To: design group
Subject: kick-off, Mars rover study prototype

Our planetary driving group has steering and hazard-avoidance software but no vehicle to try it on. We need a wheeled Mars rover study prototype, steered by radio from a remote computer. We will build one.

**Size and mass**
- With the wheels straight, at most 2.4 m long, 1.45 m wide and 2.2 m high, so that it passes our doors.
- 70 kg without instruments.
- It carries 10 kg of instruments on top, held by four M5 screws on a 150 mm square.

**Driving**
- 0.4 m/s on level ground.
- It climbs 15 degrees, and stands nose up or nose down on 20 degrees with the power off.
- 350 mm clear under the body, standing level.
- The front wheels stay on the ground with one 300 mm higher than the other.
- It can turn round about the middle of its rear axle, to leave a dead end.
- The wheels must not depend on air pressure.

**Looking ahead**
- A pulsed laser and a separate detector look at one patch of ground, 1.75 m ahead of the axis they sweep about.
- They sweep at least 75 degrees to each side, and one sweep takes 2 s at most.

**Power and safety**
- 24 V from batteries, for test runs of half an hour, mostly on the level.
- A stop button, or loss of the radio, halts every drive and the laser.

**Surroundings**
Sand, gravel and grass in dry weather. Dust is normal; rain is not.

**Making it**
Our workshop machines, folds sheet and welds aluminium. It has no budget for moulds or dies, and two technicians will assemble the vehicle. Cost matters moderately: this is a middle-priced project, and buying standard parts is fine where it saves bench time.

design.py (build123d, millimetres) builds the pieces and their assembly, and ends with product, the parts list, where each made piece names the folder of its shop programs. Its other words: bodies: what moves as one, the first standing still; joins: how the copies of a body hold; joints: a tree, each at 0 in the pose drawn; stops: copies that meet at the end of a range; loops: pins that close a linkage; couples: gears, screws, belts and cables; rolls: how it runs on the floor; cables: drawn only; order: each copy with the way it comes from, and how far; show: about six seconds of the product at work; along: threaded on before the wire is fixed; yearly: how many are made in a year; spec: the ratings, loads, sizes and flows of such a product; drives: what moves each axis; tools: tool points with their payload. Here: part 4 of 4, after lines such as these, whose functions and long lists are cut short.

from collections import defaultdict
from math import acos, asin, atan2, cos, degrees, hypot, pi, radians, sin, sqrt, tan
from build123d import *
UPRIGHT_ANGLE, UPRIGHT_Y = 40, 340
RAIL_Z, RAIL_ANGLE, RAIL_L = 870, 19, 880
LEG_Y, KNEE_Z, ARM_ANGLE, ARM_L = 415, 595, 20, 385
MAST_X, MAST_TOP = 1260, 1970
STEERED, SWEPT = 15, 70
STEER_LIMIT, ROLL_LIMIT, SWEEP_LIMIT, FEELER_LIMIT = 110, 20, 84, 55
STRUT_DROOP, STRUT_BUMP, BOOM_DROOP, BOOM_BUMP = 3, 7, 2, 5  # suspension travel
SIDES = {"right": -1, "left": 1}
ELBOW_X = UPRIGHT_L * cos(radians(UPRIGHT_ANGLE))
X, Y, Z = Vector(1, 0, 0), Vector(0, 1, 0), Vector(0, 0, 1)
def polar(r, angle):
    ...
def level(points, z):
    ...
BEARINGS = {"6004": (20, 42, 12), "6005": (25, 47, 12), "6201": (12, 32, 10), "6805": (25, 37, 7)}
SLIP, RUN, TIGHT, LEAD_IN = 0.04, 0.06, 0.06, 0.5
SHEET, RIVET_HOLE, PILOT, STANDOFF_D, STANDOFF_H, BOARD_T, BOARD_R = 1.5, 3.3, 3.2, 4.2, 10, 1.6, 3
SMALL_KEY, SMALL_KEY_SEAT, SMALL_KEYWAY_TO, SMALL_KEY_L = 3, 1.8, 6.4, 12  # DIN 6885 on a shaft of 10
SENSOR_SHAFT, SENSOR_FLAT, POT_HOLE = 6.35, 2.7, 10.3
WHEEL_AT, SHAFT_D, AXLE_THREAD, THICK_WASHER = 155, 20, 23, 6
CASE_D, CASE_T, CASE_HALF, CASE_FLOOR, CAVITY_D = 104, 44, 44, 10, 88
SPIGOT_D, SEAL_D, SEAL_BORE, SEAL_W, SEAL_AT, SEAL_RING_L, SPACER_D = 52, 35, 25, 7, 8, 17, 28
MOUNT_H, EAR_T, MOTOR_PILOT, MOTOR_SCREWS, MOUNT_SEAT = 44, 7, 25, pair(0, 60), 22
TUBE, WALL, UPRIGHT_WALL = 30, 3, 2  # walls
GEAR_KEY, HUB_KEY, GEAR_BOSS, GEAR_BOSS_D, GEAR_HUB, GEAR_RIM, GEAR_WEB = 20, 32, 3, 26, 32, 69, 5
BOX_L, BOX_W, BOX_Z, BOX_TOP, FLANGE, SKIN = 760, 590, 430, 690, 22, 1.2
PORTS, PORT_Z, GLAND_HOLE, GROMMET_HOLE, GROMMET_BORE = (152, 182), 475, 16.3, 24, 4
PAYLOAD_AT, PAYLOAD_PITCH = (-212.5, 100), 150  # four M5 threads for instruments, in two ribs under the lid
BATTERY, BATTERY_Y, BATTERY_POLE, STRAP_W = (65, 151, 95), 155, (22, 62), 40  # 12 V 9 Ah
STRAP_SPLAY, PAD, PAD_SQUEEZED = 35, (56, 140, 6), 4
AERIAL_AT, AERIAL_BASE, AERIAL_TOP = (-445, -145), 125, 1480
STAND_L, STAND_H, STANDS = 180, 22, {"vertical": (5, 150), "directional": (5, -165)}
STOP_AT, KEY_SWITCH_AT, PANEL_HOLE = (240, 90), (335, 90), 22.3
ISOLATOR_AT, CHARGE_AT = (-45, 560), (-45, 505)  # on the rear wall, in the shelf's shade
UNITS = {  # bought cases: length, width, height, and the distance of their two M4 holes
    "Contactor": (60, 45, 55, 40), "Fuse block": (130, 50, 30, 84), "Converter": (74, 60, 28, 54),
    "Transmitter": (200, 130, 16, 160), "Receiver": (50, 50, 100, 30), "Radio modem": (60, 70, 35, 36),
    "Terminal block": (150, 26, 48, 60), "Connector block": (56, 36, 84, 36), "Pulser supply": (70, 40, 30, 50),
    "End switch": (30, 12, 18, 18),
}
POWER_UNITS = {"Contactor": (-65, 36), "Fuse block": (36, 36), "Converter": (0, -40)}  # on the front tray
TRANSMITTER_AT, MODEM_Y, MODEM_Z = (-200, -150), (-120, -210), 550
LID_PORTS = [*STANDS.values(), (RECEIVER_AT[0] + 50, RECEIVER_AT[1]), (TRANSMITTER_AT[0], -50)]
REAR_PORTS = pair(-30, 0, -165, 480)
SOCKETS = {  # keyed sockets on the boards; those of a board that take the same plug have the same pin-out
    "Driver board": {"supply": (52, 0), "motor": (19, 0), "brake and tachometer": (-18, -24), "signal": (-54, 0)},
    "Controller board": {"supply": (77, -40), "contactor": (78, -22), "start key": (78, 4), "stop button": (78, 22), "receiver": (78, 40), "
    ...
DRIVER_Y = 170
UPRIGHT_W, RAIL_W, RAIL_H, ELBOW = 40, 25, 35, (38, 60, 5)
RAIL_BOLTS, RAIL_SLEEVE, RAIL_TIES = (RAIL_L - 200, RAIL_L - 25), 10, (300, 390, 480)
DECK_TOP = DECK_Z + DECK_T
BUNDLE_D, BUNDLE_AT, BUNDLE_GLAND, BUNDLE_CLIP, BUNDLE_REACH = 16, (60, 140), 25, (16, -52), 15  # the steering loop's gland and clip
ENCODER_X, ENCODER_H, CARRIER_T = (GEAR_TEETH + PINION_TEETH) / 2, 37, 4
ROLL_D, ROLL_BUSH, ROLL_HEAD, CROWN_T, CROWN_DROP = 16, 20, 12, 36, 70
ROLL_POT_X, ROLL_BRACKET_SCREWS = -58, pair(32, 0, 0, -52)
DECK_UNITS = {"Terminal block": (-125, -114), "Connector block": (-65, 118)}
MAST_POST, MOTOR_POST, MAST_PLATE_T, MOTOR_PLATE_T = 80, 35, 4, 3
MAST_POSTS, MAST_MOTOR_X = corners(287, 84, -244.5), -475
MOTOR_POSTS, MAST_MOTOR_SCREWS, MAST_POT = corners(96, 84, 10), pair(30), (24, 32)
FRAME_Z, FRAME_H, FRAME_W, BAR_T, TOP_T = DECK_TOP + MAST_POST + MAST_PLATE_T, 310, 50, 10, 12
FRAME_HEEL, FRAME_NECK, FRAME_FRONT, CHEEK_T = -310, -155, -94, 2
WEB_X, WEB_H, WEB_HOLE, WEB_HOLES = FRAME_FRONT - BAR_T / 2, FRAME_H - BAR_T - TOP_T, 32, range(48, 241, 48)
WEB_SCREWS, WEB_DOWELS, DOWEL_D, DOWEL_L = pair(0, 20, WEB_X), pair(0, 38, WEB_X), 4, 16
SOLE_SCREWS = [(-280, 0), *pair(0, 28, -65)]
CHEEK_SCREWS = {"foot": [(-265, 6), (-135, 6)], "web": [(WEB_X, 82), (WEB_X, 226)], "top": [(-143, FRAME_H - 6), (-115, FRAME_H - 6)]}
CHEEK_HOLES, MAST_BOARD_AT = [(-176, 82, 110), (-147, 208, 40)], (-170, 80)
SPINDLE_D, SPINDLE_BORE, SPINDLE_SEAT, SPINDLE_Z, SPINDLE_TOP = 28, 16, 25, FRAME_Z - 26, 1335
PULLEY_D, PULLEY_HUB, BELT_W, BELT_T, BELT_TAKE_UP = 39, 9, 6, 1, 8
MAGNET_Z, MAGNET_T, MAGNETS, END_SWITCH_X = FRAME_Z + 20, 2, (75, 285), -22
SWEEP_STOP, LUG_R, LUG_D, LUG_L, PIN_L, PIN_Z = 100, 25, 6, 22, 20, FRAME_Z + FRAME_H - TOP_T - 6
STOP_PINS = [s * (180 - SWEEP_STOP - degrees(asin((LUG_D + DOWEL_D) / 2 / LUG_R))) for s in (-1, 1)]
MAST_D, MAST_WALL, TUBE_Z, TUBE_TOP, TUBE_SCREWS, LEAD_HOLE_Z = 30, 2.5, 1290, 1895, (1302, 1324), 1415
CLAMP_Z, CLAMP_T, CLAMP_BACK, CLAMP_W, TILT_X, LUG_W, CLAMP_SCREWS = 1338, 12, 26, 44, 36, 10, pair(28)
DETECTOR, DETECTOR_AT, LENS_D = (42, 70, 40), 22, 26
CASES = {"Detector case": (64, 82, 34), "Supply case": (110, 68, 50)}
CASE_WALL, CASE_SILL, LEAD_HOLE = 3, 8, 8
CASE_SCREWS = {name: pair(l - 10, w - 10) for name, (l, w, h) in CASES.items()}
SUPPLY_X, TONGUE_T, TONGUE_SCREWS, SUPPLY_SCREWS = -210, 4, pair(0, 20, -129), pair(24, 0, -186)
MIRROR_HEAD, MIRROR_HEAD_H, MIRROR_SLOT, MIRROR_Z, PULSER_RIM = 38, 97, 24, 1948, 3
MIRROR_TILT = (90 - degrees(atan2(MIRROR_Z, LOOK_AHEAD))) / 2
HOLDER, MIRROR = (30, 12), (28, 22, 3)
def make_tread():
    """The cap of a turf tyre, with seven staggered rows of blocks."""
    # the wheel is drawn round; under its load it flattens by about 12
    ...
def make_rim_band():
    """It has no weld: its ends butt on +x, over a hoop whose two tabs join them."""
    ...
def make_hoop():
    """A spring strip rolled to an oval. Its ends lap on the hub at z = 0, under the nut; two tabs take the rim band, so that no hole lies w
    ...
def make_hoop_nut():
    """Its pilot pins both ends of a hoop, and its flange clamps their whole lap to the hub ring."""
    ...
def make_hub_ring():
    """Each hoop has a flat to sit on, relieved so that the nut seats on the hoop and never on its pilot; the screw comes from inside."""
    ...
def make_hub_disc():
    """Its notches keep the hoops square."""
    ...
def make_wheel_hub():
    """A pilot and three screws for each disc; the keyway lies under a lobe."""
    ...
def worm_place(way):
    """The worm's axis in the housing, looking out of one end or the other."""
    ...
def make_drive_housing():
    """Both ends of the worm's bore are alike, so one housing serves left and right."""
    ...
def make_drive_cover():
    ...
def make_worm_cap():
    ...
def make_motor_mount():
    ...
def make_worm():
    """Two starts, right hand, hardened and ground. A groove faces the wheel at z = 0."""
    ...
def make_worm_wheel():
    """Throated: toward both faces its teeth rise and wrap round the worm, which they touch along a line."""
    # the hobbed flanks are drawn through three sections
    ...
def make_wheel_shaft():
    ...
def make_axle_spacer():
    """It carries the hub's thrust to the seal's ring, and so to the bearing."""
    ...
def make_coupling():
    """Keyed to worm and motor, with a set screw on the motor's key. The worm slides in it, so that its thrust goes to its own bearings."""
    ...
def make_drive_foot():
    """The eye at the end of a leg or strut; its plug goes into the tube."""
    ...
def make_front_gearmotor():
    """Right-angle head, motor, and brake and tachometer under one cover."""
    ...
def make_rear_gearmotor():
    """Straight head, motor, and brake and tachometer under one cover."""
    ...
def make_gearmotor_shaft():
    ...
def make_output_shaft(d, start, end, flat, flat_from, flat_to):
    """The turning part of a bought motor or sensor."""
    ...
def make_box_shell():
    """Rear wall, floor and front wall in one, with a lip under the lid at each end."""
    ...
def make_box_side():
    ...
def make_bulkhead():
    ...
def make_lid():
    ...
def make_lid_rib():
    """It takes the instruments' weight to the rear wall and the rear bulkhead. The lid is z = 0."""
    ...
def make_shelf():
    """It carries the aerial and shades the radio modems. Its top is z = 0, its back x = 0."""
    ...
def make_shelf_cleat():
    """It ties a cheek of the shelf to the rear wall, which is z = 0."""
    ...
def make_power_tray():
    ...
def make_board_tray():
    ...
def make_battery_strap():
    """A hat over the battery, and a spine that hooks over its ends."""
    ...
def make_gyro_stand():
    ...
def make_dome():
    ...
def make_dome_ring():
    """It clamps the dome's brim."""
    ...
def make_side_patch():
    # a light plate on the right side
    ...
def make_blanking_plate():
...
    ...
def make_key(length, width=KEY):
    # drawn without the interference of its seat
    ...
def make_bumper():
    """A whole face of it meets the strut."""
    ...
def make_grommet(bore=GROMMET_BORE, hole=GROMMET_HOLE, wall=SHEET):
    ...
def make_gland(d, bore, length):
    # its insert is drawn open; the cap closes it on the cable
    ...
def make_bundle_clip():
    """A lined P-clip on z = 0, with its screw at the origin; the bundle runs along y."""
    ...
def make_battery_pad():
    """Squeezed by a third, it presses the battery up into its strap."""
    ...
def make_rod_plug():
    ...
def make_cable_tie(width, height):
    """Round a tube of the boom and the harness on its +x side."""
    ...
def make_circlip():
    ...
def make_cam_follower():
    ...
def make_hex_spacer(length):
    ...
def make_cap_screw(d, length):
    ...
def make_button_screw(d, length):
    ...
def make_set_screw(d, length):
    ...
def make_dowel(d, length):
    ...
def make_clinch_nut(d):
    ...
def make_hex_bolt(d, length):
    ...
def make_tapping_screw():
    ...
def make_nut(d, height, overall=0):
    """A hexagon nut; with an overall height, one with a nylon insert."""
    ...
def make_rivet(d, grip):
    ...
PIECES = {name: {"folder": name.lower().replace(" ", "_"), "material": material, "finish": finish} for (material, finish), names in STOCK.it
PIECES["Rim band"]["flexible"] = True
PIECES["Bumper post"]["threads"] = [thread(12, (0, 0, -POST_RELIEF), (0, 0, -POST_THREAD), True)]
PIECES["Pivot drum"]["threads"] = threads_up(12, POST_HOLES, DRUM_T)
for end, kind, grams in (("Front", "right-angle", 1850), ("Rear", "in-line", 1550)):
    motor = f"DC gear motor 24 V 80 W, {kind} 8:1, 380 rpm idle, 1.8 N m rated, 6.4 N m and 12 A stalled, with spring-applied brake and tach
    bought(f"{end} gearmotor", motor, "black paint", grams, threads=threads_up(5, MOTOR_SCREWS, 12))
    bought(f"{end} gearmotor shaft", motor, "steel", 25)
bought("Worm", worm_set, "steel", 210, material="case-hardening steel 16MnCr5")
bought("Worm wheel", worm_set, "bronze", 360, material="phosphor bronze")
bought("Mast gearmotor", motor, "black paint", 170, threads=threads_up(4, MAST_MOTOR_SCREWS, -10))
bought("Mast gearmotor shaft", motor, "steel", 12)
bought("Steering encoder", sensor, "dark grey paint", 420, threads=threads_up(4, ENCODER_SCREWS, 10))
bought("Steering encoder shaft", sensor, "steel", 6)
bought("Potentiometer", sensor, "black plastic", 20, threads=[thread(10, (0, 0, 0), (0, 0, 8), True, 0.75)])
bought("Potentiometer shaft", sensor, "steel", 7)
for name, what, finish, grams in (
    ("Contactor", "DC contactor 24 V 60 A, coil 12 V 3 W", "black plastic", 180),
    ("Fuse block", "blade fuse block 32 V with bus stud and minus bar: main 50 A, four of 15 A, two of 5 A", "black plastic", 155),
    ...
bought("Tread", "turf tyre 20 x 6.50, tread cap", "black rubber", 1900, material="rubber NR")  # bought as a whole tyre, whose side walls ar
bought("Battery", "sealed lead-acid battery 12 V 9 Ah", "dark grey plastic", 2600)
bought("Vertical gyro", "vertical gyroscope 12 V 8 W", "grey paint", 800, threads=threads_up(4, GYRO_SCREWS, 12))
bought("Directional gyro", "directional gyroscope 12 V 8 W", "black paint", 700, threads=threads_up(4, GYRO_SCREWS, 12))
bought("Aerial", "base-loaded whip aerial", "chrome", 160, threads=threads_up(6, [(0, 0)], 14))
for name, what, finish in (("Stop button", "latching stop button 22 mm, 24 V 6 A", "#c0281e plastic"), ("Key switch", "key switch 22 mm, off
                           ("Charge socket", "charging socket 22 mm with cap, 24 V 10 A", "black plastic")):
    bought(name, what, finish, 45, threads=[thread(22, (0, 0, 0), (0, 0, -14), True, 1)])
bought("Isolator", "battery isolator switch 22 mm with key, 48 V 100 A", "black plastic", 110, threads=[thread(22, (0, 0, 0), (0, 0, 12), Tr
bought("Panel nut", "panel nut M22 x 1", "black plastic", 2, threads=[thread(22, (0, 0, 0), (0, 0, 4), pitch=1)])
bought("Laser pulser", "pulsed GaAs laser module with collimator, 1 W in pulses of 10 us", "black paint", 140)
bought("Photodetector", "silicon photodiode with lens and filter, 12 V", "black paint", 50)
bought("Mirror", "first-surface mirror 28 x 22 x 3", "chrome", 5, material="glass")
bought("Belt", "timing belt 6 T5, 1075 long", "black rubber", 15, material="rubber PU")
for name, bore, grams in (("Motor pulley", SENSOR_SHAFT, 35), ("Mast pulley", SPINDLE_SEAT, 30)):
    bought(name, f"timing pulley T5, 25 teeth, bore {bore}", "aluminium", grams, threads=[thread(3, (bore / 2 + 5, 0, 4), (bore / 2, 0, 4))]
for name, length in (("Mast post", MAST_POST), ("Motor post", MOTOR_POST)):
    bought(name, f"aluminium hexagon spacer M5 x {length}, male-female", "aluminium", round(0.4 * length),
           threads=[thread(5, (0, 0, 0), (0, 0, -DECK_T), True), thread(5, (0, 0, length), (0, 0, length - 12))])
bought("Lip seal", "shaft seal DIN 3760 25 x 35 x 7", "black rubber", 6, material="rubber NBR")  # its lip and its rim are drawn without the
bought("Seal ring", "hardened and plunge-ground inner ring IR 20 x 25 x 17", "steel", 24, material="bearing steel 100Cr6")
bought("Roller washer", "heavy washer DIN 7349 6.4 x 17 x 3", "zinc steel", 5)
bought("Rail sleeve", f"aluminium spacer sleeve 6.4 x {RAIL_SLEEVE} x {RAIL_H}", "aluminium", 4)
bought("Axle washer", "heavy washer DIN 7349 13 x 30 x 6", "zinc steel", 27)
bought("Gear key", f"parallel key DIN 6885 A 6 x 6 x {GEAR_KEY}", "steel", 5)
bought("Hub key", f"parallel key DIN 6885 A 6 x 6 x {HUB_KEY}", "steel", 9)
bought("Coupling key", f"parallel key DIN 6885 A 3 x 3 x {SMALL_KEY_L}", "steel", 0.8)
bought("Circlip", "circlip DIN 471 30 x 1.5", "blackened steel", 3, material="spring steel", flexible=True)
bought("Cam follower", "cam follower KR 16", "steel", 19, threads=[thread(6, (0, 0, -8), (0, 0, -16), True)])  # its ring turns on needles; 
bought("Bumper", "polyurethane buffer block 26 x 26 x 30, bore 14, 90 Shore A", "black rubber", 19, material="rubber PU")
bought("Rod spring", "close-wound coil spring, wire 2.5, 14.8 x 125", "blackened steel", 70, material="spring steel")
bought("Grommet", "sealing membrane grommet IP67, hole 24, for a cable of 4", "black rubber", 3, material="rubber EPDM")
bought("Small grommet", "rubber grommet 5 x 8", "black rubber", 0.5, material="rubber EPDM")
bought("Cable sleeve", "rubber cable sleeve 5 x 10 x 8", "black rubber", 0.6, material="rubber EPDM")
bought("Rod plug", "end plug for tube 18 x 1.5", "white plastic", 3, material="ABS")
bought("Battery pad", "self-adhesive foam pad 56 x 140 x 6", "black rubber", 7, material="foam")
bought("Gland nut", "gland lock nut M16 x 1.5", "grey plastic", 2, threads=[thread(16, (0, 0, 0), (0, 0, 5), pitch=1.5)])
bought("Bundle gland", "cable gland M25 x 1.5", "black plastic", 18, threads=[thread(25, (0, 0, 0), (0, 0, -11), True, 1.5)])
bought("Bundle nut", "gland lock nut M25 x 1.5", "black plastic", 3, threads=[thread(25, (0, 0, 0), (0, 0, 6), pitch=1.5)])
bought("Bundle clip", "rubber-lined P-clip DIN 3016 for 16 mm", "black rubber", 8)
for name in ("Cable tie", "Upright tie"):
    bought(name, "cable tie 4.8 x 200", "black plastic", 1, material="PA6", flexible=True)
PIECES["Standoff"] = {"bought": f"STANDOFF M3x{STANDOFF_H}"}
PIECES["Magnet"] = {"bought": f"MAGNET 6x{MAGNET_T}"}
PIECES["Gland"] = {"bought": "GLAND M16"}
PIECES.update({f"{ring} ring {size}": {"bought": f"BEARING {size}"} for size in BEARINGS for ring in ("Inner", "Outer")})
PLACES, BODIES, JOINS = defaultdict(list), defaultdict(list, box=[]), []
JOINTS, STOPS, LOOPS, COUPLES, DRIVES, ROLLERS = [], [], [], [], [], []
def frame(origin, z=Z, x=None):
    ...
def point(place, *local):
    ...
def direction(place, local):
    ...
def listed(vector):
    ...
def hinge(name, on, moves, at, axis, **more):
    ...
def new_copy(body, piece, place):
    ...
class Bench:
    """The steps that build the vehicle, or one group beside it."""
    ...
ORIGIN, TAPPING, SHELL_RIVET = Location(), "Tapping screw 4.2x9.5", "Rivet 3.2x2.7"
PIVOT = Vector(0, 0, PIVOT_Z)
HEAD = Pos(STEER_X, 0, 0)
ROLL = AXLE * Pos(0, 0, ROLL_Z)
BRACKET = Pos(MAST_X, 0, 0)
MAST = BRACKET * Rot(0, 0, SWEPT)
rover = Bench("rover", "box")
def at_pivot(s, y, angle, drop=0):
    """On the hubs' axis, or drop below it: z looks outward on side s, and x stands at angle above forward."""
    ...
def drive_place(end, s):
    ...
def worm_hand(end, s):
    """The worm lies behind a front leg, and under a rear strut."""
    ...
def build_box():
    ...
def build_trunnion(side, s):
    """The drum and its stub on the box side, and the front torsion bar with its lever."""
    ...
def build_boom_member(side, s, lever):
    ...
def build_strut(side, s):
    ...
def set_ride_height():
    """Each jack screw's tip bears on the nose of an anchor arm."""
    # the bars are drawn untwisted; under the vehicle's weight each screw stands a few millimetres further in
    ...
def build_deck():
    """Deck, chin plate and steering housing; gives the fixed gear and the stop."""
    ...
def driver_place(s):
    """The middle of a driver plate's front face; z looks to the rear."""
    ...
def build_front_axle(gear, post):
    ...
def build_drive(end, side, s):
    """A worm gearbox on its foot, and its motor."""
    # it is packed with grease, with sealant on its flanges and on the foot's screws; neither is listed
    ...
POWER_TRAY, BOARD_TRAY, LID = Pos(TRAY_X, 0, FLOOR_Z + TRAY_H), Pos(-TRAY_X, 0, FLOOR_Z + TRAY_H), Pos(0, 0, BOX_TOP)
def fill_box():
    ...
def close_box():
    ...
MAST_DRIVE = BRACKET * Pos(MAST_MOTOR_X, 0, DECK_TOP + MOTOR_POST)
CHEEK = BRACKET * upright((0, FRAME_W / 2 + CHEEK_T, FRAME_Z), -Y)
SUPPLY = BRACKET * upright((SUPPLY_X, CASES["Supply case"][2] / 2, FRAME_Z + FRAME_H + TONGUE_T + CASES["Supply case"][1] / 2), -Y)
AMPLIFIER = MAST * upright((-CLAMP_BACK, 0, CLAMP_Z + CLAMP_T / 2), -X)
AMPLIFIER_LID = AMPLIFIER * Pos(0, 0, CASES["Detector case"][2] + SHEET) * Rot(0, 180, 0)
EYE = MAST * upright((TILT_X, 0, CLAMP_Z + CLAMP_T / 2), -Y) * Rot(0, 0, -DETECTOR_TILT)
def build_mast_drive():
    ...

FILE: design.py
def build_mast_bracket():
    bracket, sole = Bench("mast bracket", "boom"), BRACKET * Pos(0, 0, FRAME_Z)
    bracket.put("Bracket foot", sole)
    bracket.put("Mast plate", sole * Pos(0, 0, -MAST_PLATE_T), -Z)
    bracket.fasten("Button screw M5x12", sole, -Z, level(SOLE_SCREWS, -MAST_PLATE_T))
    dowelled = Bench("bracket web", "boom")
    web = dowelled.put("Bracket web", sole * Pos(WEB_X, 0, BAR_T))
    for s, z in ((-1, BAR_T), (1, BAR_T + WEB_H)):
        dowelled.fasten("Dowel 4x16", sole, Z * s, level(WEB_DOWELS, z - s * DOWEL_L / 2), press=web)
    bracket.take(dowelled, Z, 40)
    bracket.fasten("Cap screw M5x25", sole, -Z, level(WEB_SCREWS, -MAST_PLATE_T))
    rotor, place = Bench("spindle", "mast"), sole * Pos(0, 0, FRAME_H - TOP_T)
    spindle = rotor.put("Mast spindle", MAST)
    rotor.bearing("6805", sole * Pos(0, 0, BAR_T - BEARINGS["6805"][2]), -Z, "boom", "mast", 50, shaft=spindle)
    rotor.bearing("6805", place, Z, "boom", "mast", 70, shaft=spindle)
    for angle in MAGNETS:
        rotor.put("Magnet", MAST * frame((*polar(SPINDLE_D / 2 - MAGNET_T, angle), MAGNET_Z), polar(1, angle)), travel=4, glue=spindle)
    for angle in STOP_PINS:
        rotor.put("Dowel 4x20", MAST * frame((*polar(SPINDLE_BORE / 2, angle), PIN_Z), polar(1, angle)), travel=10, press=spindle)
    bracket.take(rotor, Z, 50)
    bracket.cased("End switch", sole * Pos(END_SWITCH_X, 0, BAR_T) * Rot(0, 0, 90), BAR_T + MAST_PLATE_T, "Button screw M4x20")
    arm = Bench("bracket top", "boom")
    arm.fasten("Dowel 6x22", place, -Z, [(-LUG_R, 0, TOP_T)], press=arm.put("Bracket top", place))
    bracket.take(arm, Z, 80)
    bracket.fasten("Cap screw M5x25", sole, Z, level(WEB_SCREWS, FRAME_H))
    bracket.put("Mast pulley", MAST * Pos(0, 0, SPINDLE_Z), -Z, body="mast")
    bracket.fasten("Set screw M3x5", MAST, X, [(SPINDLE_SEAT / 2 + 5 - SLIP / 2, 0, SPINDLE_Z + 4)], 10, "mast")
    left, screws = Bench("left cheek", "boom"), sum(CHEEK_SCREWS.values(), [])
    left.board("Mast board", CHEEK * Pos(*MAST_BOARD_AT), left.put("Bracket cheek", CHEEK))
    bracket.take(left, Y, 60)
    bracket.fasten("Button screw M4x8", CHEEK, -Z, level(screws, 0))
    bracket.put("Bracket cheek", CHEEK * Pos(0, 0, FRAME_W + CHEEK_T))
    bracket.fasten("Button screw M4x8", CHEEK, Z, level(screws, FRAME_W + 2 * CHEEK_T))
    supply, depth = Bench("pulser supply", "boom"), CASES["Supply case"][2]
    supply.open_case("Supply case", SUPPLY)
    supply.cased("Pulser supply", SUPPLY * Pos(0, 0, CASE_WALL), CASE_WALL)
    supply.put("Supply lid", SUPPLY * Pos(0, 0, depth))
    supply.fasten("Button screw M3x6", SUPPLY, Z, level(CASE_SCREWS["Supply case"], depth + SHEET))
    supply.put("Supply tongue", sole * Pos(0, 0, FRAME_H), -Z)
    supply.fasten("Button screw M4x12", sole, -Z, level(SUPPLY_SCREWS, FRAME_H))
    bracket.take(supply, Z, 30)
    bracket.fasten("Button screw M4x12", sole, Z, level(TONGUE_SCREWS, FRAME_H + TONGUE_T))
    rover.fasten("Mast post", BRACKET, Z, level(MAST_POSTS, DECK_TOP), body="boom")
    rover.take(bracket, Z, 60)
    rover.fasten("Button screw M5x12", sole, Z, level(MAST_POSTS, 0), body="boom")
    # the endless belt is laid over both pulleys with the motor plate slid forward, not wound
    rover.steps.append({"put": [new_copy("boom", "Belt", BRACKET * Pos(MAST_MOTOR_X / 2, 0, SPINDLE_Z + PULLEY_HUB + 0.5))], "in_place": "wound"})
    hinge("mast", "boom", "mast", point(BRACKET, 0, 0, FRAME_Z), Z, range=[-SWEEP_LIMIT - SWEPT, SWEEP_LIMIT - SWEPT])


def build_mast():
    mast = Bench("mast", "mast")
    tube = mast.put("Mast tube", MAST)
    mast.put("Cable sleeve", MAST * frame((MAST_WALL + 1 - MAST_D / 2, 0, LEAD_HOLE_Z), -X), travel=10, glue=tube)
    clamp = MAST * Pos(0, 0, CLAMP_Z)
    mast.put("Detector clamp", clamp, -Z, 70)
    mast.fasten("Set screw M5x6", clamp, Y, [(0, MAST_D / 2 + 6, CLAMP_T / 2)])
    mast.put("Detector housing", EYE)
    mast.fasten("Cap screw M5x25", EYE, -Z, [(0, 0, -LUG_W / 2)])
    front = DETECTOR_AT + DETECTOR[0]
    mast.put("Photodetector", EYE * frame((front, 0, 0), X))
    mast.fasten("Set screw M4x8", EYE, Z, [(front - 10, 0, LENS_D / 2 + 8)])
    mast.open_case("Detector case", AMPLIFIER)
    mast.fasten("Button screw M4x8", AMPLIFIER, Z, level(CLAMP_SCREWS, CASE_WALL), 45)
    depth = CASES["Detector case"][2]
    lid = Bench("detector lid", "mast")
    lid.board("Detector board", AMPLIFIER_LID, lid.put("Detector lid", AMPLIFIER * Pos(0, 0, depth)))
    mast.take(lid, direction(AMPLIFIER, Z), 40)
    mast.fasten("Button screw M3x6", AMPLIFIER, Z, level(CASE_SCREWS["Detector case"], depth + SHEET))
    mast.put("Laser pulser", MAST * Pos(0, 0, TUBE_TOP), travel=160)
    head = MAST * Pos(0, 0, MIRROR_Z)
    mast.put("Mirror head", head)
    mast.fasten("Set screw M4x5", MAST, -X, [(-MAST_D / 2 - 5, 0, MAST_TOP - MIRROR_HEAD_H + 10)])
    mirror, tilted = Bench("mirror", "mast"), head * Rot(0, -MIRROR_TILT, 0)
    mirror.put("Mirror", tilted * Pos(0, 0, -HOLDER[1] / 2), -Z, glue=mirror.put("Mirror holder", tilted))
    mast.take(mirror, direction(head, X), 50)
    for s in (-1, 1):
        mast.fasten("Button screw M4x12", head, Y * s, [(0, s * MIRROR_HEAD / 2, 0)])
    rover.take(mast, Z, 60)
    rover.fasten("Button screw M4x8", MAST, Y, [(0, MAST_D / 2, z) for z in TUBE_SCREWS], body="mast")


build_box()
hinge("boom", "box", "boom", PIVOT, -Y, range=[-BOOM_DROOP, BOOM_BUMP])
for side, s in SIDES.items():
    build_boom_member(side, s, build_trunnion(side, s))
    build_strut(side, s)
build_front_axle(*build_deck())
for end in ("rear", "front"):
    for side, s in SIDES.items():
        build_drive(end, side, s)
fill_box()
set_ride_height()
close_box()
build_mast_drive()
build_mast_bracket()
build_mast()

# ================================================================ wiring
# A lead of several cores is drawn as one cable, without its plugs
CABLES = []
FUSE_WAYS = ["main", "bus", "rear right", "rear left", "front right", "front left", "converter", "charge", "minus"]
STRANDS = [(-5.3, 2.2), (-2.1, 4.9), (2.1, 4.9), (5.3, 2.2)]  # the signal leads' places in the steering loop
RED, BLACK, GREY, TAN, YELLOW = "#8c2a22 plastic", "black rubber", "grey plastic", "#b08d62 plastic", "#c9a85a plastic"


def on(body, place, *points):
    return [(body, point(place, *p)) for p in points]


def cable(d, finish, *legs):
    """It follows the legs' points with round corners, and hangs in a loop where it changes body."""
    bodies, spots = zip(*sum(legs, []))
    runs, last = [b - a for a, b in zip(spots, spots[1:])], len(spots) - 1
    through = [(bodies[0], spots[0], runs[0])]
    for k in range(1, last):
        reach = min(20 * d, *(runs[n].length / (1 if n in (0, last - 1) else 2) for n in (k - 1, k)))
        through += [(bodies[k], spots[k] + runs[n].normalized() * (way * reach), runs[n]) for n, way in ((k - 1, -1), (k, 1)) if bodies[k + way] == bodies[k]]
    through.append((bodies[-1], spots[-1], runs[-1]))
    kept = [p for p, q in zip(through, through[1:]) if (q[1] - p[1]).length > 0.5] + through[-1:]
    CABLES.append({"d": d, "finish": finish, "through": [[body, listed(at), listed(way.normalized())] for body, at, way in kept]})


def plug(body, board, place, name, rise):
    """Straight up from a socket; place is that of the board's standoffs."""
    return on(body, place * Pos(*SOCKETS[board][name], STANDOFF_H + BOARD_T), (0, 0, 0), (0, 0, rise))


def from_controller(name, rise, aside=(0, 0, 0)):
    return plug("box", "Controller board", BOARD_TRAY * Pos(0, 0, -SHEET) * Pos(aside), name, rise)


def terminal(x, y, z, top):
    return on("box", POWER_TRAY, (x, y, z), (x, y, top))


def unit_terminal(name, x, y, top):
    at = POWER_UNITS[name]
    return terminal(at[0] + x, at[1] + y, UNITS[name][2] - 8 * (name == "Fuse block"), top)


def fuse(way, y, top):
    return unit_terminal("Fuse block", 14 * (FUSE_WAYS.index(way) - len(FUSE_WAYS) // 2), y, top)


def pole(e, s, top):
    return terminal(e * BATTERY_POLE[0], s * (BATTERY_Y - BATTERY_POLE[1]), PAD_SQUEEZED + BATTERY[2] + 5, top)


def in_box(*points):
    return on("box", ORIGIN, *points)


def forward(y, z):
    """Through the windows of both bulkheads."""
    return in_box((-85, y, z), (85, y, z))


def side_gland(x, s, out):
    """Straight through a gland in side s of the box, and so far on."""
    return in_box(*[(x, s * (BOX_W / 2 + y), PORT_Z) for y in (-51, -2, out)])


def bight(x, y, z, out, across=35):
    """A service loop that ends at (x, y, z), so that the lid can be lifted with its leads plugged in."""
    return in_box((x - across, y, z), (x - across, y + out, z), (x, y + out, z), (x, y, z))


def wire_power():
    cable(6, RED, pole(1, -1, 128), pole(1, 1, 128)[::-1])
    cable(6, RED, pole(-1, 1, 130), fuse("main", 14, 130)[::-1])
    cable(6, BLACK, pole(-1, -1, 150), fuse("minus", 0, 150)[::-1])
    back, (y, z) = -BOX_L / 2, ISOLATOR_AT
    for end, way, stud in ((fuse("main", -10, 85), (-95, 540), y - 10), (unit_terminal("Contactor", 15, -10, 108), (-80, 556), y + 10)):
        cable(6, RED, in_box((back + SKIN + 36, stud, z), (back + 90, stud, z)), forward(*way), end[::-1])
    cable(4, RED, fuse("main", -19, 45), fuse("charge", -19, 45)[::-1])
    cable(5, RED, in_box((back + 28, *CHARGE_AT), (back + 70, *CHARGE_AT), (-200, -102, 568)), forward(-102, 568), fuse("charge", -8, 118)[::-1])
    cable(6, RED, unit_terminal("Contactor", 15, 2, 100), fuse("bus", 0, 100)[::-1])
    cable(4, RED, unit_terminal("Contactor", 22, -16, 68), fuse("converter", -12, 68)[::-1])
    x, y = KEY_SWITCH_AT
    for start, dx, z in ((fuse("converter", 16, 75), -4, 620), (unit_terminal("Converter", 28, -10, 55), 4, 610)):
        _, (_, beside, low) = start[-1]
        cable(3, RED, start, in_box((x + dx, beside, low), (x + dx, y - 200, low), (x + dx, y - 200, z), (x + dx, y, z), (x + dx, y, BOX_TOP - 40)))
    cable(3, BLACK, unit_terminal("Converter", 28, 15, 55), fuse("minus", -19, 55)[::-1])
    cable(5, RED, from_controller("supply", 70), forward(-75, 528), unit_terminal("Converter", -25, 0, 80)[::-1])
    cable(4, GREY, from_controller("contactor", 100), forward(-60, 558), unit_terminal("Contactor", -18, -12, 110)[::-1])
    cable(4, YELLOW, from_controller("stop button", 105), forward(62, 563), in_box((140, STOP_AT[1], 605)), bight(*STOP_AT, 605, 160), in_box((*STOP_AT, BOX_TOP - 40)))
    cable(3, GREY, from_controller("start key", 95), forward(92, 562), in_box((140, y + 25, 618)), bight(x, y + 5, 618, 155), in_box((x, y + 5, BOX_TOP - 40)))


def wire_box():
    (vertical, directional, receiver, transmitter), back = LID_PORTS, -BOX_L / 2
    x, y = receiver
    cable(4, BLACK, from_controller("receiver", 75), forward(75, 532), in_box((100, y, 660)), bight(x, y, 660, 160), in_box((x, y, BOX_TOP), (x, y, 725), (x - 25, y, 725)))
    for kind, (x, y), s in (("vertical", vertical, 1), ("directional", directional, -1)):
        cable(4, BLACK, from_controller(f"{kind} gyro", 141), bight(-118, s * 98, 600, s * 150)[1:], in_box((0, s * 98, 600), (x, y, 640), (x, y, BOX_TOP + STAND_H)))
    x, y = TRANSMITTER_AT
    cable(4, BLACK, from_controller("transmitter", 120), bight(*transmitter, 650, -160), in_box((*transmitter, BOX_TOP), (*transmitter, 733), (x, y + 50, 733), (x, y + 50, BOX_TOP + UNITS["Transmitter"][2])))
    cable(5, BLACK, in_box((x - 100, y, 698), (x - 135, y, 698), (back, y - 20, 720), (back - 25, AERIAL_AT[1], 692), (AERIAL_AT[0] + 14, AERIAL_AT[1], 692)))
    _, height, depth, _ = UNITS["Radio modem"]
    face, turn = back - depth, [(MODEM_Y[i], MODEM_Z - 100 * j) for i, j in ((1, 0), (1, 1), (0, 1), (0, 0))]
    (y, z), (other, _) = REAR_PORTS
    coil = [(face - 22 - 2 * k, *p) for k, p in enumerate(2 * turn)]  # the lead's spare length
    cable(5, BLACK, from_controller("command modem", 68), in_box((-314, -110, 527), (back + 50, y, z), (face - 15, y, z), (face - 15, y, MODEM_Z), *coil, (face, *turn[-1])))
    cable(5, BLACK, from_controller("telemetry modem", 55), in_box((-304, -110, 514), (back + 50, other, z), (back - 22, other, z),
                                                                   *[(back - 22, MODEM_Y[1] - 10, at) for at in (z, MODEM_Z - height / 2)]))


def motor_place(end, s):
    """On the motor's flange, looking into the motor."""
    hand = worm_hand(end, s)
    return drive_place(end, s) * Rot(0, 0, 90 - 90 * hand) * worm_place(hand) * Pos(0, 0, CASE_HALF + MOUNT_H)


def wire_rear_drive(side, s):
    board, motor, strut = BOARD_TRAY * Pos(0, s * DRIVER_Y, -SHEET), motor_place("rear", s), f"{side} strut"

    def driver(name, rise):
        return plug("box", "Driver board", board, name, rise)

    cable(6, RED, driver("supply", 90), forward(s * 115, 548), in_box((120, s * 50, 625)), fuse(f"rear {side}", s * 8, 178)[::-1])
    cable(4, GREY, from_controller(f"{side} driver", 45), driver("signal", 45)[::-1])
    cable(6, BLACK, driver("motor", 32), in_box((-142, s * 220, 484)), side_gland(-PORTS[0], s, 40),
          on(strut, motor, (20, 0, 250), (85, 0, 215), (85, 0, 143), (36, 0, 143)))
    cable(5, GREY, driver("brake and tachometer", 45), side_gland(-PORTS[1], s, 50),
          on(strut, motor, (-50, 0, 205), (0, 0, 222), (0, 0, 185)))


def by_rail(s, out, up, *distances):
    """Tied along a boom rail, so far outside its middle."""
    place = Pos(ELBOW_X + ELBOW[2], s * UPRIGHT_Y, RAIL_Z) * Rot(0, 0, -s * RAIL_ANGLE)
    return on("boom", place, *[(d, s * out, up) for d in distances])


def at_block(name, *points):
    return on("boom", HEAD * Pos(*DECK_UNITS[name], DECK_TOP), *points)


def steering_loop(u, v, top):
    """One strand of the bundle that hangs from the chin plate's gland to the clip on the arch's crown."""
    middle = Vector(CROWN_T / 2 + BUNDLE_D / 2 + 2 + u, BUNDLE_CLIP[0], BUNDLE_CLIP[1] + BUNDLE_REACH - v)
    return on("boom", HEAD * Pos(*BUNDLE_AT), (u, v, top), (u, v, 825), (u, v, 775)) + on("arch", ROLL * Pos(middle), (92, 122 + v, 30), (92, 122 + v, -42 - v), (0, 50, 0), (0, -32, 0))


def wire_boom():
    for k, (x, side, finish) in enumerate(zip(PORTS, SIDES, (TAN, GREY))):
        s, y = SIDES[side], -BOX_W / 2
        cable(7, finish, fuse(f"front {side}", 0, 192 + 9 * k), in_box((x, y + 51, 640 + 9 * k)), side_gland(x, -1, 54 - 4 * s), in_box((255, y - 52 + 4 * s, 490)),
              on("boom", ORIGIN, (410 + 5 * s, y - 32, 625 - 4 * s)), by_rail(-1, 24, -12 - 4 * s, 205), by_rail(-1, 17, -4 * s, 290, 540), at_block("Terminal block", (-150, -62 - 8 * k, -4 * s), (-49 + 14 * k, -62 - 8 * k, 25), (-49 + 14 * k, -13, 25)))
        cable(7, BLACK, from_controller("boom", 70, X * 6 * s), in_box((-100, 215 - 4 * s, 545), (100, 215 - 4 * s, 545)), side_gland(x, 1, 70 + 4 * s),
              on("boom", ORIGIN, (100, 385 + 4 * s, 650)), on("boom", at_pivot(1, UPRIGHT_Y + 19.5, UPRIGHT_ANGLE), (205, 4 * s, 0), (395, 4 * s, 0)),
              by_rail(1, 30, -4 * s, 10), by_rail(1, 25, -36 - 4 * s, 140), by_rail(1, 17, -4 * s, 280, 520),
              at_block("Connector block", *[(dx, dy, 22 - 4 * s) for dx, dy in ((-150, 45), (-90, 0), (-28, 0))]))


def wire_front_axle():
    def signal(k):
        u, v = STRANDS[k]
        y, z = 12 - 8 * k, 20 + 10 * k
        return at_block("Connector block", (28, y, z), (60, y, z)) + steering_loop(u, v, DECK_TOP + z)

    for k, s in enumerate(SIDES.values()):
        plate, motor = driver_place(s), motor_place("front", s)

        def driver(name, rise):
            return plug("arch", "Driver board", plate, name, rise)

        feed = at_block("Terminal block", (75, -4 * s, 25), (150, -4 * s, 25)) + on("boom", HEAD, (124 + 4 * s, -70, 868), (124 + 4 * s, 30, 868), (90 + 4 * s, 90, 892))
        cable(6, YELLOW, feed, steering_loop(3.2 * s, -3, 892), on("arch", ROLL, (36 + 4 * s, s * 10 - 26, -112), (-10, s * 80, -112), (-95, s * 130, -100)), driver("supply", 65)[::-1])
        cable(4, BLACK, signal(k), on("arch", ROLL, (27, s * 12 - 14, -96), (-20, s * 80, -92), (-75, s * 125, -85)), driver("signal", 45)[::-1])
        cable(6, YELLOW, driver("motor", 70), on("arch", motor, (65, 0, 150), (65, 0, 89)))
        cable(4, GREY, driver("brake and tachometer", 80), on("arch", motor, (88, 0, 160), (85, 0, 97), (207, 0, 99), (207, 0, 83)))
        cable(1.5, "steel", on("arch", ROLL, (0, s * 17, 1 - CROWN_DROP), (0, s * (LEG_Y - TUBE / 2), -215)))  # a stay wire without its end eyes; the arch bears its load without it
    cable(4, BLACK, signal(2), on("arch", ROLL, (30, -55, -48), (30, -55, -135), (-20, -35, -140), (ROLL_POT_X - 8, 0, -100), (ROLL_POT_X - 8, 0, -12)))
    cable(4, BLACK, signal(3), on("arch", ROLL, (62, -60, -62), (105, -85, -30)), on("yoke", ROLL, (130, -60, 30), (125, -20, 80), (ENCODER_X + 20, -20, 80)))


def wire_mast():
    def board(name, rise=24):
        return plug("boom", "Mast board", CHEEK * Pos(*MAST_BOARD_AT), name, rise)

    def bracket(*points):
        return on("boom", BRACKET * Pos(0, 0, FRAME_Z), *points)

    def amplifier(name, x):
        return plug("mast", "Detector board", AMPLIFIER_LID, name, 11) + on("mast", AMPLIFIER, (x, 0, 13))

    cable(5, BLACK, board("supply"), bracket((-322, -4, 26), (-322, 85, 20)), at_block("Connector block", (-130, 0, 60), (-28, 0, 60)))
    cable(4, RED, board("motor"), bracket((-275, -14, 50), (-335, -18, 16), (-335, -75, 16)), on("boom", MAST_DRIVE, (140, -75, -18), (140, 0, -18), (105, 0, -18)))
    cable(3, GREY, board("sensor"), bracket((-262, -8, 76), (-330, 8, 14)), on("boom", MAST_DRIVE * Pos(*MAST_POT), (0, 40, 58), (0, 40, -8), (0, 12, -8)))
    cable(3, GREY, board("end switch", 15), bracket((END_SWITCH_X, 0, 58), (END_SWITCH_X, 0, BAR_T + UNITS["End switch"][2])))
    cable(4, BLACK, board("laser"), bracket((-195, -8, 175), (-160, 0, 295)), on("boom", SUPPLY, (-76, -42, 25), (-76, 0, 25), (-35, 0, 25)))
    cable(3, BLACK, on("boom", SUPPLY, (35, 0, 25), (85, 0, 25), (75, 60, 25), (20, 150, 25)), on("mast", MAST, (-150, 0, LEAD_HOLE_Z + 60), (-24, 0, LEAD_HOLE_Z), (2, 0, LEAD_HOLE_Z), (2, 0, TUBE_TOP - 150)))
    cable(3, BLACK, board("detector", 20), bracket((-147, -5, 208), (-147, -50, 208), (-165, -60, 280), (-190, -120, 340)), on("mast", AMPLIFIER, (10, 30, 160), (55, 10, 70)), amplifier("supply", 55)[::-1])
    cable(3, GREY, amplifier("photodiode", -55), on("mast", EYE, (DETECTOR_AT + 15, 0, -55), (DETECTOR_AT + 15, 0, -12), (DETECTOR_AT + 22, 0, 0)))


wire_power()
wire_box()
for side, s in SIDES.items():
    wire_rear_drive(side, s)
wire_boom()
wire_front_axle()
wire_mast()

if __name__ == "__main__":

    def copies(name, shape):
        return [place * shape for place in PLACES[name]]

    assembly = Compound(children=[
        *copies("Box shell", make_box_shell()),  # Box shell
        *copies("Shelf", make_shelf()),  # Shelf
        *copies("Shelf cleat", make_shelf_cleat()),  # Shelf cleat
        *copies("Anchor plate", make_anchor_plate()),  # Anchor plate
        *copies("Bulkhead", make_bulkhead()),  # Bulkhead
        *copies("Jack block", make_jack_block()),  # Jack block
        *copies("Box side", make_box_side()),  # Box side
        *copies("Side patch", make_side_patch()),  # Side patch
        *copies("Blanking plate", make_blanking_plate()),  # Blanking plate
        *copies("Pivot drum", make_pivot_drum()),  # Pivot drum
        *copies("Pivot stub", make_pivot_stub()),  # Pivot stub
        *copies("Lever bearing", make_lever_bearing()),  # Lever bearing
        *copies("Anchor arm", make_anchor_arm()),  # Anchor arm
        *copies("Front torsion bar", make_front_torsion_bar()),  # Front torsion bar
        *copies("Torsion lever", make_torsion_lever()),  # Torsion lever
        *copies("Pivot hub", make_pivot_hub()),  # Pivot hub
        *copies("Boom upright", make_boom_upright()),  # Boom upright
        *copies("Elbow plate", make_elbow_plate()),  # Elbow plate
        *copies("Boom rail", make_boom_rail()),  # Boom rail
        *copies("Rail clamp", make_rail_clamp()),  # Rail clamp
        *copies("Pivot bush", make_pivot_bush()),  # Pivot bush
        *copies("Boom crank", make_boom_crank()),  # Boom crank
        *copies("Rear strut", make_rear_strut()),  # Rear strut
        *copies("Drive foot", make_drive_foot()),  # Drive foot
        *copies("Bumper post", make_bumper_post()),  # Bumper post
        *copies("Rear torsion bar", make_rear_torsion_bar()),  # Rear torsion bar
        *copies("Pivot cap", make_pivot_cap()),  # Pivot cap
        *copies("End disc", make_end_disc()),  # End disc
        *copies("Deck", make_deck()),  # Deck
        *copies("Chin plate", make_chin_plate()),  # Chin plate
        *copies("Steering gear", make_steering_gear()),  # Steering gear
        *copies("Steering housing", make_steering_housing()),  # Steering housing
        *copies("Bearing spacer", make_bearing_spacer()),  # Bearing spacer
        *copies("Steering stop", make_steering_stop()),  # Steering stop
        *copies("Arch crown", make_arch_crown()),  # Arch crown
        *copies("Arch arm", make_arch_arm()),  # Arch arm
        *copies("Arch leg", make_arch_leg()),  # Arch leg
        *copies("Knee gusset", make_knee_gusset()),  # Knee gusset
        *copies("Driver plate", make_driver_plate()),  # Driver plate
        *copies("Driver board", make_driver_board()),  # Driver board
        *copies("Roll bush", make_roll_bush()),  # Roll bush
        *copies("Yoke", make_yoke()),  # Yoke
        *copies("Roll pin", make_roll_pin()),  # Roll pin
        *copies("Roll sensor bracket", make_roll_sensor_bracket()),  # Roll sensor bracket
        *copies("Encoder carrier", make_encoder_carrier()),  # Encoder carrier
        *copies("Pinion", make_pinion()),  # Pinion
        *copies("Steering shaft", make_steering_shaft()),  # Steering shaft
        *copies("Clamp washer", make_clamp_washer()),  # Clamp washer
        *copies("Feeler rod", make_feeler_rod()),  # Feeler rod
        *copies("Drive housing", make_drive_housing()),  # Drive housing
        *copies("Wheel shaft", make_wheel_shaft()),  # Wheel shaft
        *copies("Worm cap", make_worm_cap()),  # Worm cap
        *copies("Coupling", make_coupling()),  # Coupling
        *copies("Motor mount", make_motor_mount()),  # Motor mount
        *copies("Drive cover", make_drive_cover()),  # Drive cover
        *copies("Axle spacer", make_axle_spacer()),  # Axle spacer
        *copies("Hub ring", make_hub_ring()),  # Hub ring
        *copies("Hub disc", make_hub_disc()),  # Hub disc
        *copies("Wheel hub", make_wheel_hub()),  # Wheel hub
        *copies("Hoop", make_hoop()),  # Hoop
        *copies("Hoop nut", make_hoop_nut()),  # Hoop nut
        *copies("Rim band", make_rim_band()),  # Rim band
        *copies("Power tray", make_power_tray()),  # Power tray
        *copies("Battery strap", make_battery_strap()),  # Battery strap
        *copies("Board tray", make_board_tray()),  # Board tray
        *copies("Controller board", make_controller_board()),  # Controller board
        *copies("Lid", make_lid()),  # Lid
        *copies("Lid rib", make_lid_rib()),  # Lid rib
        *copies("Gyro stand", make_gyro_stand()),  # Gyro stand
        *copies("Dome", make_dome()),  # Dome
        *copies("Dome ring", make_dome_ring()),  # Dome ring
        *copies("Motor plate", make_motor_plate()),  # Motor plate
        *copies("Bracket foot", make_bracket_foot()),  # Bracket foot
        *copies("Mast plate", make_mast_plate()),  # Mast plate
        *copies("Bracket web", make_bracket_web()),  # Bracket web
        *copies("Mast spindle", make_mast_spindle()),  # Mast spindle
        *copies("Bracket top", make_bracket_top()),  # Bracket top
        *copies("Bracket cheek", make_bracket_cheek()),  # Bracket cheek
        *copies("Mast board", make_mast_board()),  # Mast board
        *copies("Supply case", make_supply_case()),  # Supply case
        *copies("Supply lid", make_supply_lid()),  # Supply lid
        *copies("Supply tongue", make_supply_tongue()),  # Supply tongue
        *copies("Mast tube", make_mast_tube()),  # Mast tube
        *copies("Detector clamp", make_detector_clamp()),  # Detector clamp
        *copies("Detector housing", make_detector_housing()),  # Detector housing
        *copies("Detector case", make_detector_case()),  # Detector case

        *copies("Detector lid", make_detector_lid()),  # Detector lid
        *copies("Detector board", make_detector_board()),  # Detector board
        *copies("Mirror head", make_mirror_head()),  # Mirror head
        *copies("Mirror holder", make_mirror_holder()),  # Mirror holder
        *copies("Isolator", make_isolator()),  # Isolator
        *copies("Charge socket", make_charge_socket()),  # Charge socket
        *copies("Aerial", make_aerial()),  # Aerial
        *copies("Radio modem", make_unit("Radio modem")),  # Radio modem
        *copies("Gland", make_gland(16, 8, 8)),  # Gland
        *copies("Gland nut", make_nut(16, 5)),  # Gland nut
        *copies("Rail sleeve", make_ring(6.4, RAIL_SLEEVE, RAIL_H)),  # Rail sleeve
        *copies("Cable tie", make_cable_tie(RAIL_W, RAIL_H)),  # Cable tie
        *copies("Upright tie", make_cable_tie(TUBE, UPRIGHT_W)),  # Upright tie
        *copies("Cam follower", make_cam_follower()),  # Cam follower
        *copies("Roller washer", make_ring(6.4, 17, 3)),  # Roller washer
        *copies("Bumper", make_bumper()),  # Bumper
        *copies("Circlip", make_circlip()),  # Circlip
        *copies("Terminal block", make_unit("Terminal block")),  # Terminal block
        *copies("Connector block", make_unit("Connector block")),  # Connector block
        *copies("Bundle gland", make_gland(BUNDLE_GLAND, BUNDLE_D, 11)),  # Bundle gland
        *copies("Bundle nut", make_nut(BUNDLE_GLAND, 6)),  # Bundle nut
        *copies("Outer ring 6005", make_bearing_ring("6005", outer=True)),  # Outer ring 6005
        *copies("Inner ring 6005", make_bearing_ring("6005", outer=False)),  # Inner ring 6005
        *copies("Standoff", make_ring(3, STANDOFF_D, STANDOFF_H)),  # Standoff
        *copies("Bundle clip", make_bundle_clip()),  # Bundle clip
        *copies("Potentiometer", make_potentiometer()),  # Potentiometer
        *copies("Potentiometer shaft", make_output_shaft(SENSOR_SHAFT - SLIP, -8, 22, SENSOR_FLAT, 9, 22)),  # Potentiometer shaft
        *copies("Steering encoder", make_steering_encoder()),  # Steering encoder
        *copies("Steering encoder shaft", make_output_shaft(SENSOR_SHAFT - SLIP, ENCODER_H - 9, ENCODER_H + 15, SENSOR_FLAT, ENCODER_H + 1, ENCODER_H + 15)),  # Steering encoder shaft
        *copies("Rod plug", make_rod_plug()),  # Rod plug
        *copies("Rod spring", make_rod_spring()),  # Rod spring
        *copies("Outer ring 6004", make_bearing_ring("6004", outer=True)),  # Outer ring 6004
        *copies("Inner ring 6004", make_bearing_ring("6004", outer=False)),  # Inner ring 6004
        *copies("Gear key", make_key(GEAR_KEY)),  # Gear key
        *copies("Worm wheel", make_worm_wheel()),  # Worm wheel
        *copies("Worm", make_worm()),  # Worm
        *copies("Coupling key", make_key(SMALL_KEY_L, SMALL_KEY)),  # Coupling key
        *copies("Seal ring", make_seal_ring()),  # Seal ring
        *copies("Outer ring 6201", make_bearing_ring("6201", outer=True)),  # Outer ring 6201
        *copies("Inner ring 6201", make_bearing_ring("6201", outer=False)),  # Inner ring 6201
        *copies("Rear gearmotor", make_rear_gearmotor()),  # Rear gearmotor
        *copies("Rear gearmotor shaft", make_gearmotor_shaft()),  # Rear gearmotor shaft
        *copies("Lip seal", make_ring(SEAL_BORE, SEAL_D, SEAL_W)),  # Lip seal
        *copies("Hub key", make_key(HUB_KEY)),  # Hub key
        *copies("Tread", make_tread()),  # Tread
        *copies("Axle washer", make_ring(13, 30, THICK_WASHER)),  # Axle washer
        *copies("Front gearmotor", make_front_gearmotor()),  # Front gearmotor
        *copies("Front gearmotor shaft", make_gearmotor_shaft()),  # Front gearmotor shaft
        *copies("Contactor", make_unit("Contactor")),  # Contactor
        *copies("Fuse block", make_unit("Fuse block")),  # Fuse block
        *copies("Converter", make_unit("Converter")),  # Converter
        *copies("Battery pad", make_battery_pad()),  # Battery pad
        *copies("Battery", make_battery()),  # Battery
        *copies("Grommet", make_grommet()),  # Grommet
        *copies("Transmitter", make_unit("Transmitter")),  # Transmitter
        *copies("Receiver", make_receiver()),  # Receiver
        *copies("Stop button", make_panel_switch(30, 22)),  # Stop button
        *copies("Panel nut", make_nut(22, 4)),  # Panel nut
        *copies("Key switch", make_panel_switch(22, 20)),  # Key switch
        *copies("Vertical gyro", make_gyro(90, 72, 102)),  # Vertical gyro
        *copies("Directional gyro", make_gyro(108, 55, 165, post=60)),  # Directional gyro
        *copies("Motor post", make_hex_spacer(MOTOR_POST)),  # Motor post
        *copies("Mast gearmotor", make_mast_gearmotor()),  # Mast gearmotor
        *copies("Mast gearmotor shaft", make_output_shaft(SENSOR_SHAFT - SLIP, -9, 40, SENSOR_FLAT, 6, 40)),  # Mast gearmotor shaft
        *copies("Motor pulley", make_pulley(SENSOR_SHAFT)),  # Motor pulley
        *copies("Outer ring 6805", make_bearing_ring("6805", outer=True)),  # Outer ring 6805
        *copies("Inner ring 6805", make_bearing_ring("6805", outer=False)),  # Inner ring 6805
        *copies("Magnet", make_ring(0, 6, MAGNET_T)),  # Magnet
        *copies("End switch", make_unit("End switch")),  # End switch
        *copies("Mast pulley", make_pulley(SPINDLE_SEAT)),  # Mast pulley
        *copies("Small grommet", make_grommet(5, LEAD_HOLE, CASE_WALL)),  # Small grommet
        *copies("Pulser supply", make_unit("Pulser supply")),  # Pulser supply
        *copies("Mast post", make_hex_spacer(MAST_POST)),  # Mast post
        *copies("Belt", make_belt()),  # Belt
        *copies("Cable sleeve", make_ring(5, LEAD_HOLE + 2 - RUN, 8)),  # Cable sleeve
        *copies("Photodetector", make_photodetector()),  # Photodetector
        *copies("Laser pulser", make_laser_pulser()),  # Laser pulser
        *copies("Mirror", make_mirror()),  # Mirror
        *copies("Bolt M8x70", make_hex_bolt(8, 70)),  # Bolt M8x70
        *copies("Button screw M3x10", make_button_screw(3, 10)),  # Button screw M3x10
        *copies("Button screw M3x6", make_button_screw(3, 6)),  # Button screw M3x6
        *copies("Button screw M4x12", make_button_screw(4, 12)),  # Button screw M4x12
        *copies("Button screw M4x16", make_button_screw(4, 16)),  # Button screw M4x16
        *copies("Button screw M4x20", make_button_screw(4, 20)),  # Button screw M4x20
        *copies("Button screw M4x8", make_button_screw(4, 8)),  # Button screw M4x8
        *copies("Button screw M5x12", make_button_screw(5, 12)),  # Button screw M5x12
        *copies("Button screw M5x8", make_button_screw(5, 8)),  # Button screw M5x8
        *copies("Button screw M6x16", make_button_screw(6, 16)),  # Button screw M6x16
        *copies("Button screw M6x55", make_button_screw(6, 55)),  # Button screw M6x55
        *copies("Cap screw M4x10", make_cap_screw(4, 10)),  # Cap screw M4x10
        *copies("Cap screw M4x30", make_cap_screw(4, 30)),  # Cap screw M4x30
        *copies("Cap screw M5x12", make_cap_screw(5, 12)),  # Cap screw M5x12
        *copies("Cap screw M5x16", make_cap_screw(5, 16)),  # Cap screw M5x16
        *copies("Cap screw M5x25", make_cap_screw(5, 25)),  # Cap screw M5x25
        *copies("Cap screw M6x12", make_cap_screw(6, 12)),  # Cap screw M6x12
        *copies("Cap screw M6x20", make_cap_screw(6, 20)),  # Cap screw M6x20
        *copies("Cap screw M6x25", make_cap_screw(6, 25)),  # Cap screw M6x25
        *copies("Cap screw M8x16", make_cap_screw(8, 16)),  # Cap screw M8x16
        *copies("Cap screw M8x30", make_cap_screw(8, 30)),  # Cap screw M8x30
        *copies("Clinch nut M4", make_clinch_nut(4)),  # Clinch nut M4
        *copies("Clinch nut M5", make_clinch_nut(5)),  # Clinch nut M5
        *copies("Dowel 4x16", make_dowel(DOWEL_D, DOWEL_L)),  # Dowel 4x16
        *copies("Dowel 4x20", make_dowel(DOWEL_D, PIN_L)),  # Dowel 4x20
        *copies("Dowel 6x22", make_dowel(LUG_D, LUG_L)),  # Dowel 6x22
        *copies("Lock nut M10", make_nut(10, 8.4, 11.4)),  # Lock nut M10
        *copies("Lock nut M12", make_nut(12, 10.8, 14.4)),  # Lock nut M12
        *copies("Lock nut M16", make_nut(16, 14.8, 19.6)),  # Lock nut M16
        *copies("Lock nut M6", make_nut(6, 5.2, 7)),  # Lock nut M6
        *copies("Rivet 3.2x2.7", make_rivet(3.2, 2.7)),  # Rivet 3.2x2.7
        *copies("Rivet 3.2x3", make_rivet(3.2, 3)),  # Rivet 3.2x3
        *copies("Rivet 3.2x4.2", make_rivet(3.2, 4.2)),  # Rivet 3.2x4.2
        *copies("Rivet 3x1.6", make_rivet(3, 1.6)),  # Rivet 3x1.6
        *copies("Set screw M3x5", make_set_screw(3, 5)),  # Set screw M3x5
        *copies("Set screw M4x5", make_set_screw(4, 5)),  # Set screw M4x5
        *copies("Set screw M4x8", make_set_screw(4, 8)),  # Set screw M4x8
        *copies("Set screw M5x10", make_set_screw(5, 10)),  # Set screw M5x10
        *copies("Set screw M5x6", make_set_screw(5, 6)),  # Set screw M5x6
        *copies("Tapping screw 4.2x9.5", make_tapping_screw()),  # Tapping screw 4.2x9.5
        *copies("Thin nut M10x0.75", make_nut(10, 5)),  # Thin nut M10x0.75
        *copies("Thin nut M8", make_nut(8, 4)),  # Thin nut M8
        *copies("Washer M10", make_ring(10.5, 20, 2)),  # Washer M10
        *copies("Washer M5", make_ring(5.3, 10, 1)),  # Washer M5
    ])

product = {
    "name": "RPI Mars roving vehicle",
    "yearly": 1,
    "pieces": PIECES,
    "bodies": BODIES,
    "joins": JOINS,
    "joints": JOINTS,
    "stops": STOPS,
    "loops": LOOPS,
    "couples": COUPLES,
    "drives": DRIVES,
    "rolls": {"along": [1, 0, 0], "wheels": ROLLERS},
    "tools": [{"on": "Lid-1", "at": [*PAYLOAD_AT, BOX_TOP], "payload_kg": 10}],
    # 24 V: two batteries in series, main fuse 50 A, isolator. It reaches the four drive fuses (15 A each, for the 12 A that a stalled motor could draw without its driver's limit) through the contactor.
    # Charge socket: on a 5 A fuse ahead of the isolator, so the batteries are charged with the lid on and the vehicle dead.
    # 12 V, 5 A: converter, behind the isolator, a 5 A fuse and the key switch. It feeds controller, gyros, radios and modems.
    # RUN, 12 V, 1.5 A: from there through the stop button and the controller's self-holding relay. It feeds the contactor's coil, the mast board with its motor and laser, and the drivers' enable inputs.
    # 5 V: a regulator on the controller (0.1 A) and on the mast board (0.05 A); 12 V and 5 V (0.03 A together) on each driver.
    # Rear motors, brakes and tachometers: a driver each in the box; leads of 2 x 1.5 and 4 x 0.25 mm2 through the rear side glands.
    # Front motors, brakes and tachometers: a driver each on the arch; 24 V by the right boom harness, terminal block and steering loop.
    # RUN, front drivers' signals, steering encoder, roll potentiometer: controller, by the left boom harness, connector block and steering loop.
    # Mast motor, its potentiometer, end switch, laser and detector: mast board, fed from the connector block.
    # Gyros, transmitter, receiver and modems: a socket each on the controller, through the lid's grommets and the rear wall's glands. One modem makes the transmitter's tones, the other reads the receiver's.
    # Stop button: it cuts RUN, and so all five drives and the laser; so does the controller when the radio is lost. It then clears the speeds, and only the key's start position brings RUN back.
    # Brakes: 24 V, 0.25 A each from its driver, lifted only while RUN is on; their springs hold 48 N m a wheel, where 20 degrees of slope ask 19. There are no fans.
    "cables": CABLES,
    "order": rover.steps,
    "show": [
        {"move": {"steer": -STEERED, "mast": -SWEEP_LIMIT - SWEPT}, "seconds": 1.4},
        {"move": {"roll": 700, "mast": SWEEP_LIMIT - SWEPT}, "seconds": 1.5},
        {"move": {"axle roll": 10, "boom": BOOM_BUMP, "mast": -SWEPT}, "seconds": 1},
        {"move": {"axle roll": 0, "boom": 0, "right strut": STRUT_BUMP}, "seconds": 1},
        {"move": {"steer": -90 - STEERED, "right strut": 0, "mast": -SWEEP_LIMIT - SWEPT}, "seconds": 1.8},
    ],
    "spec": {"grams": 70000, "volts": 24},
}
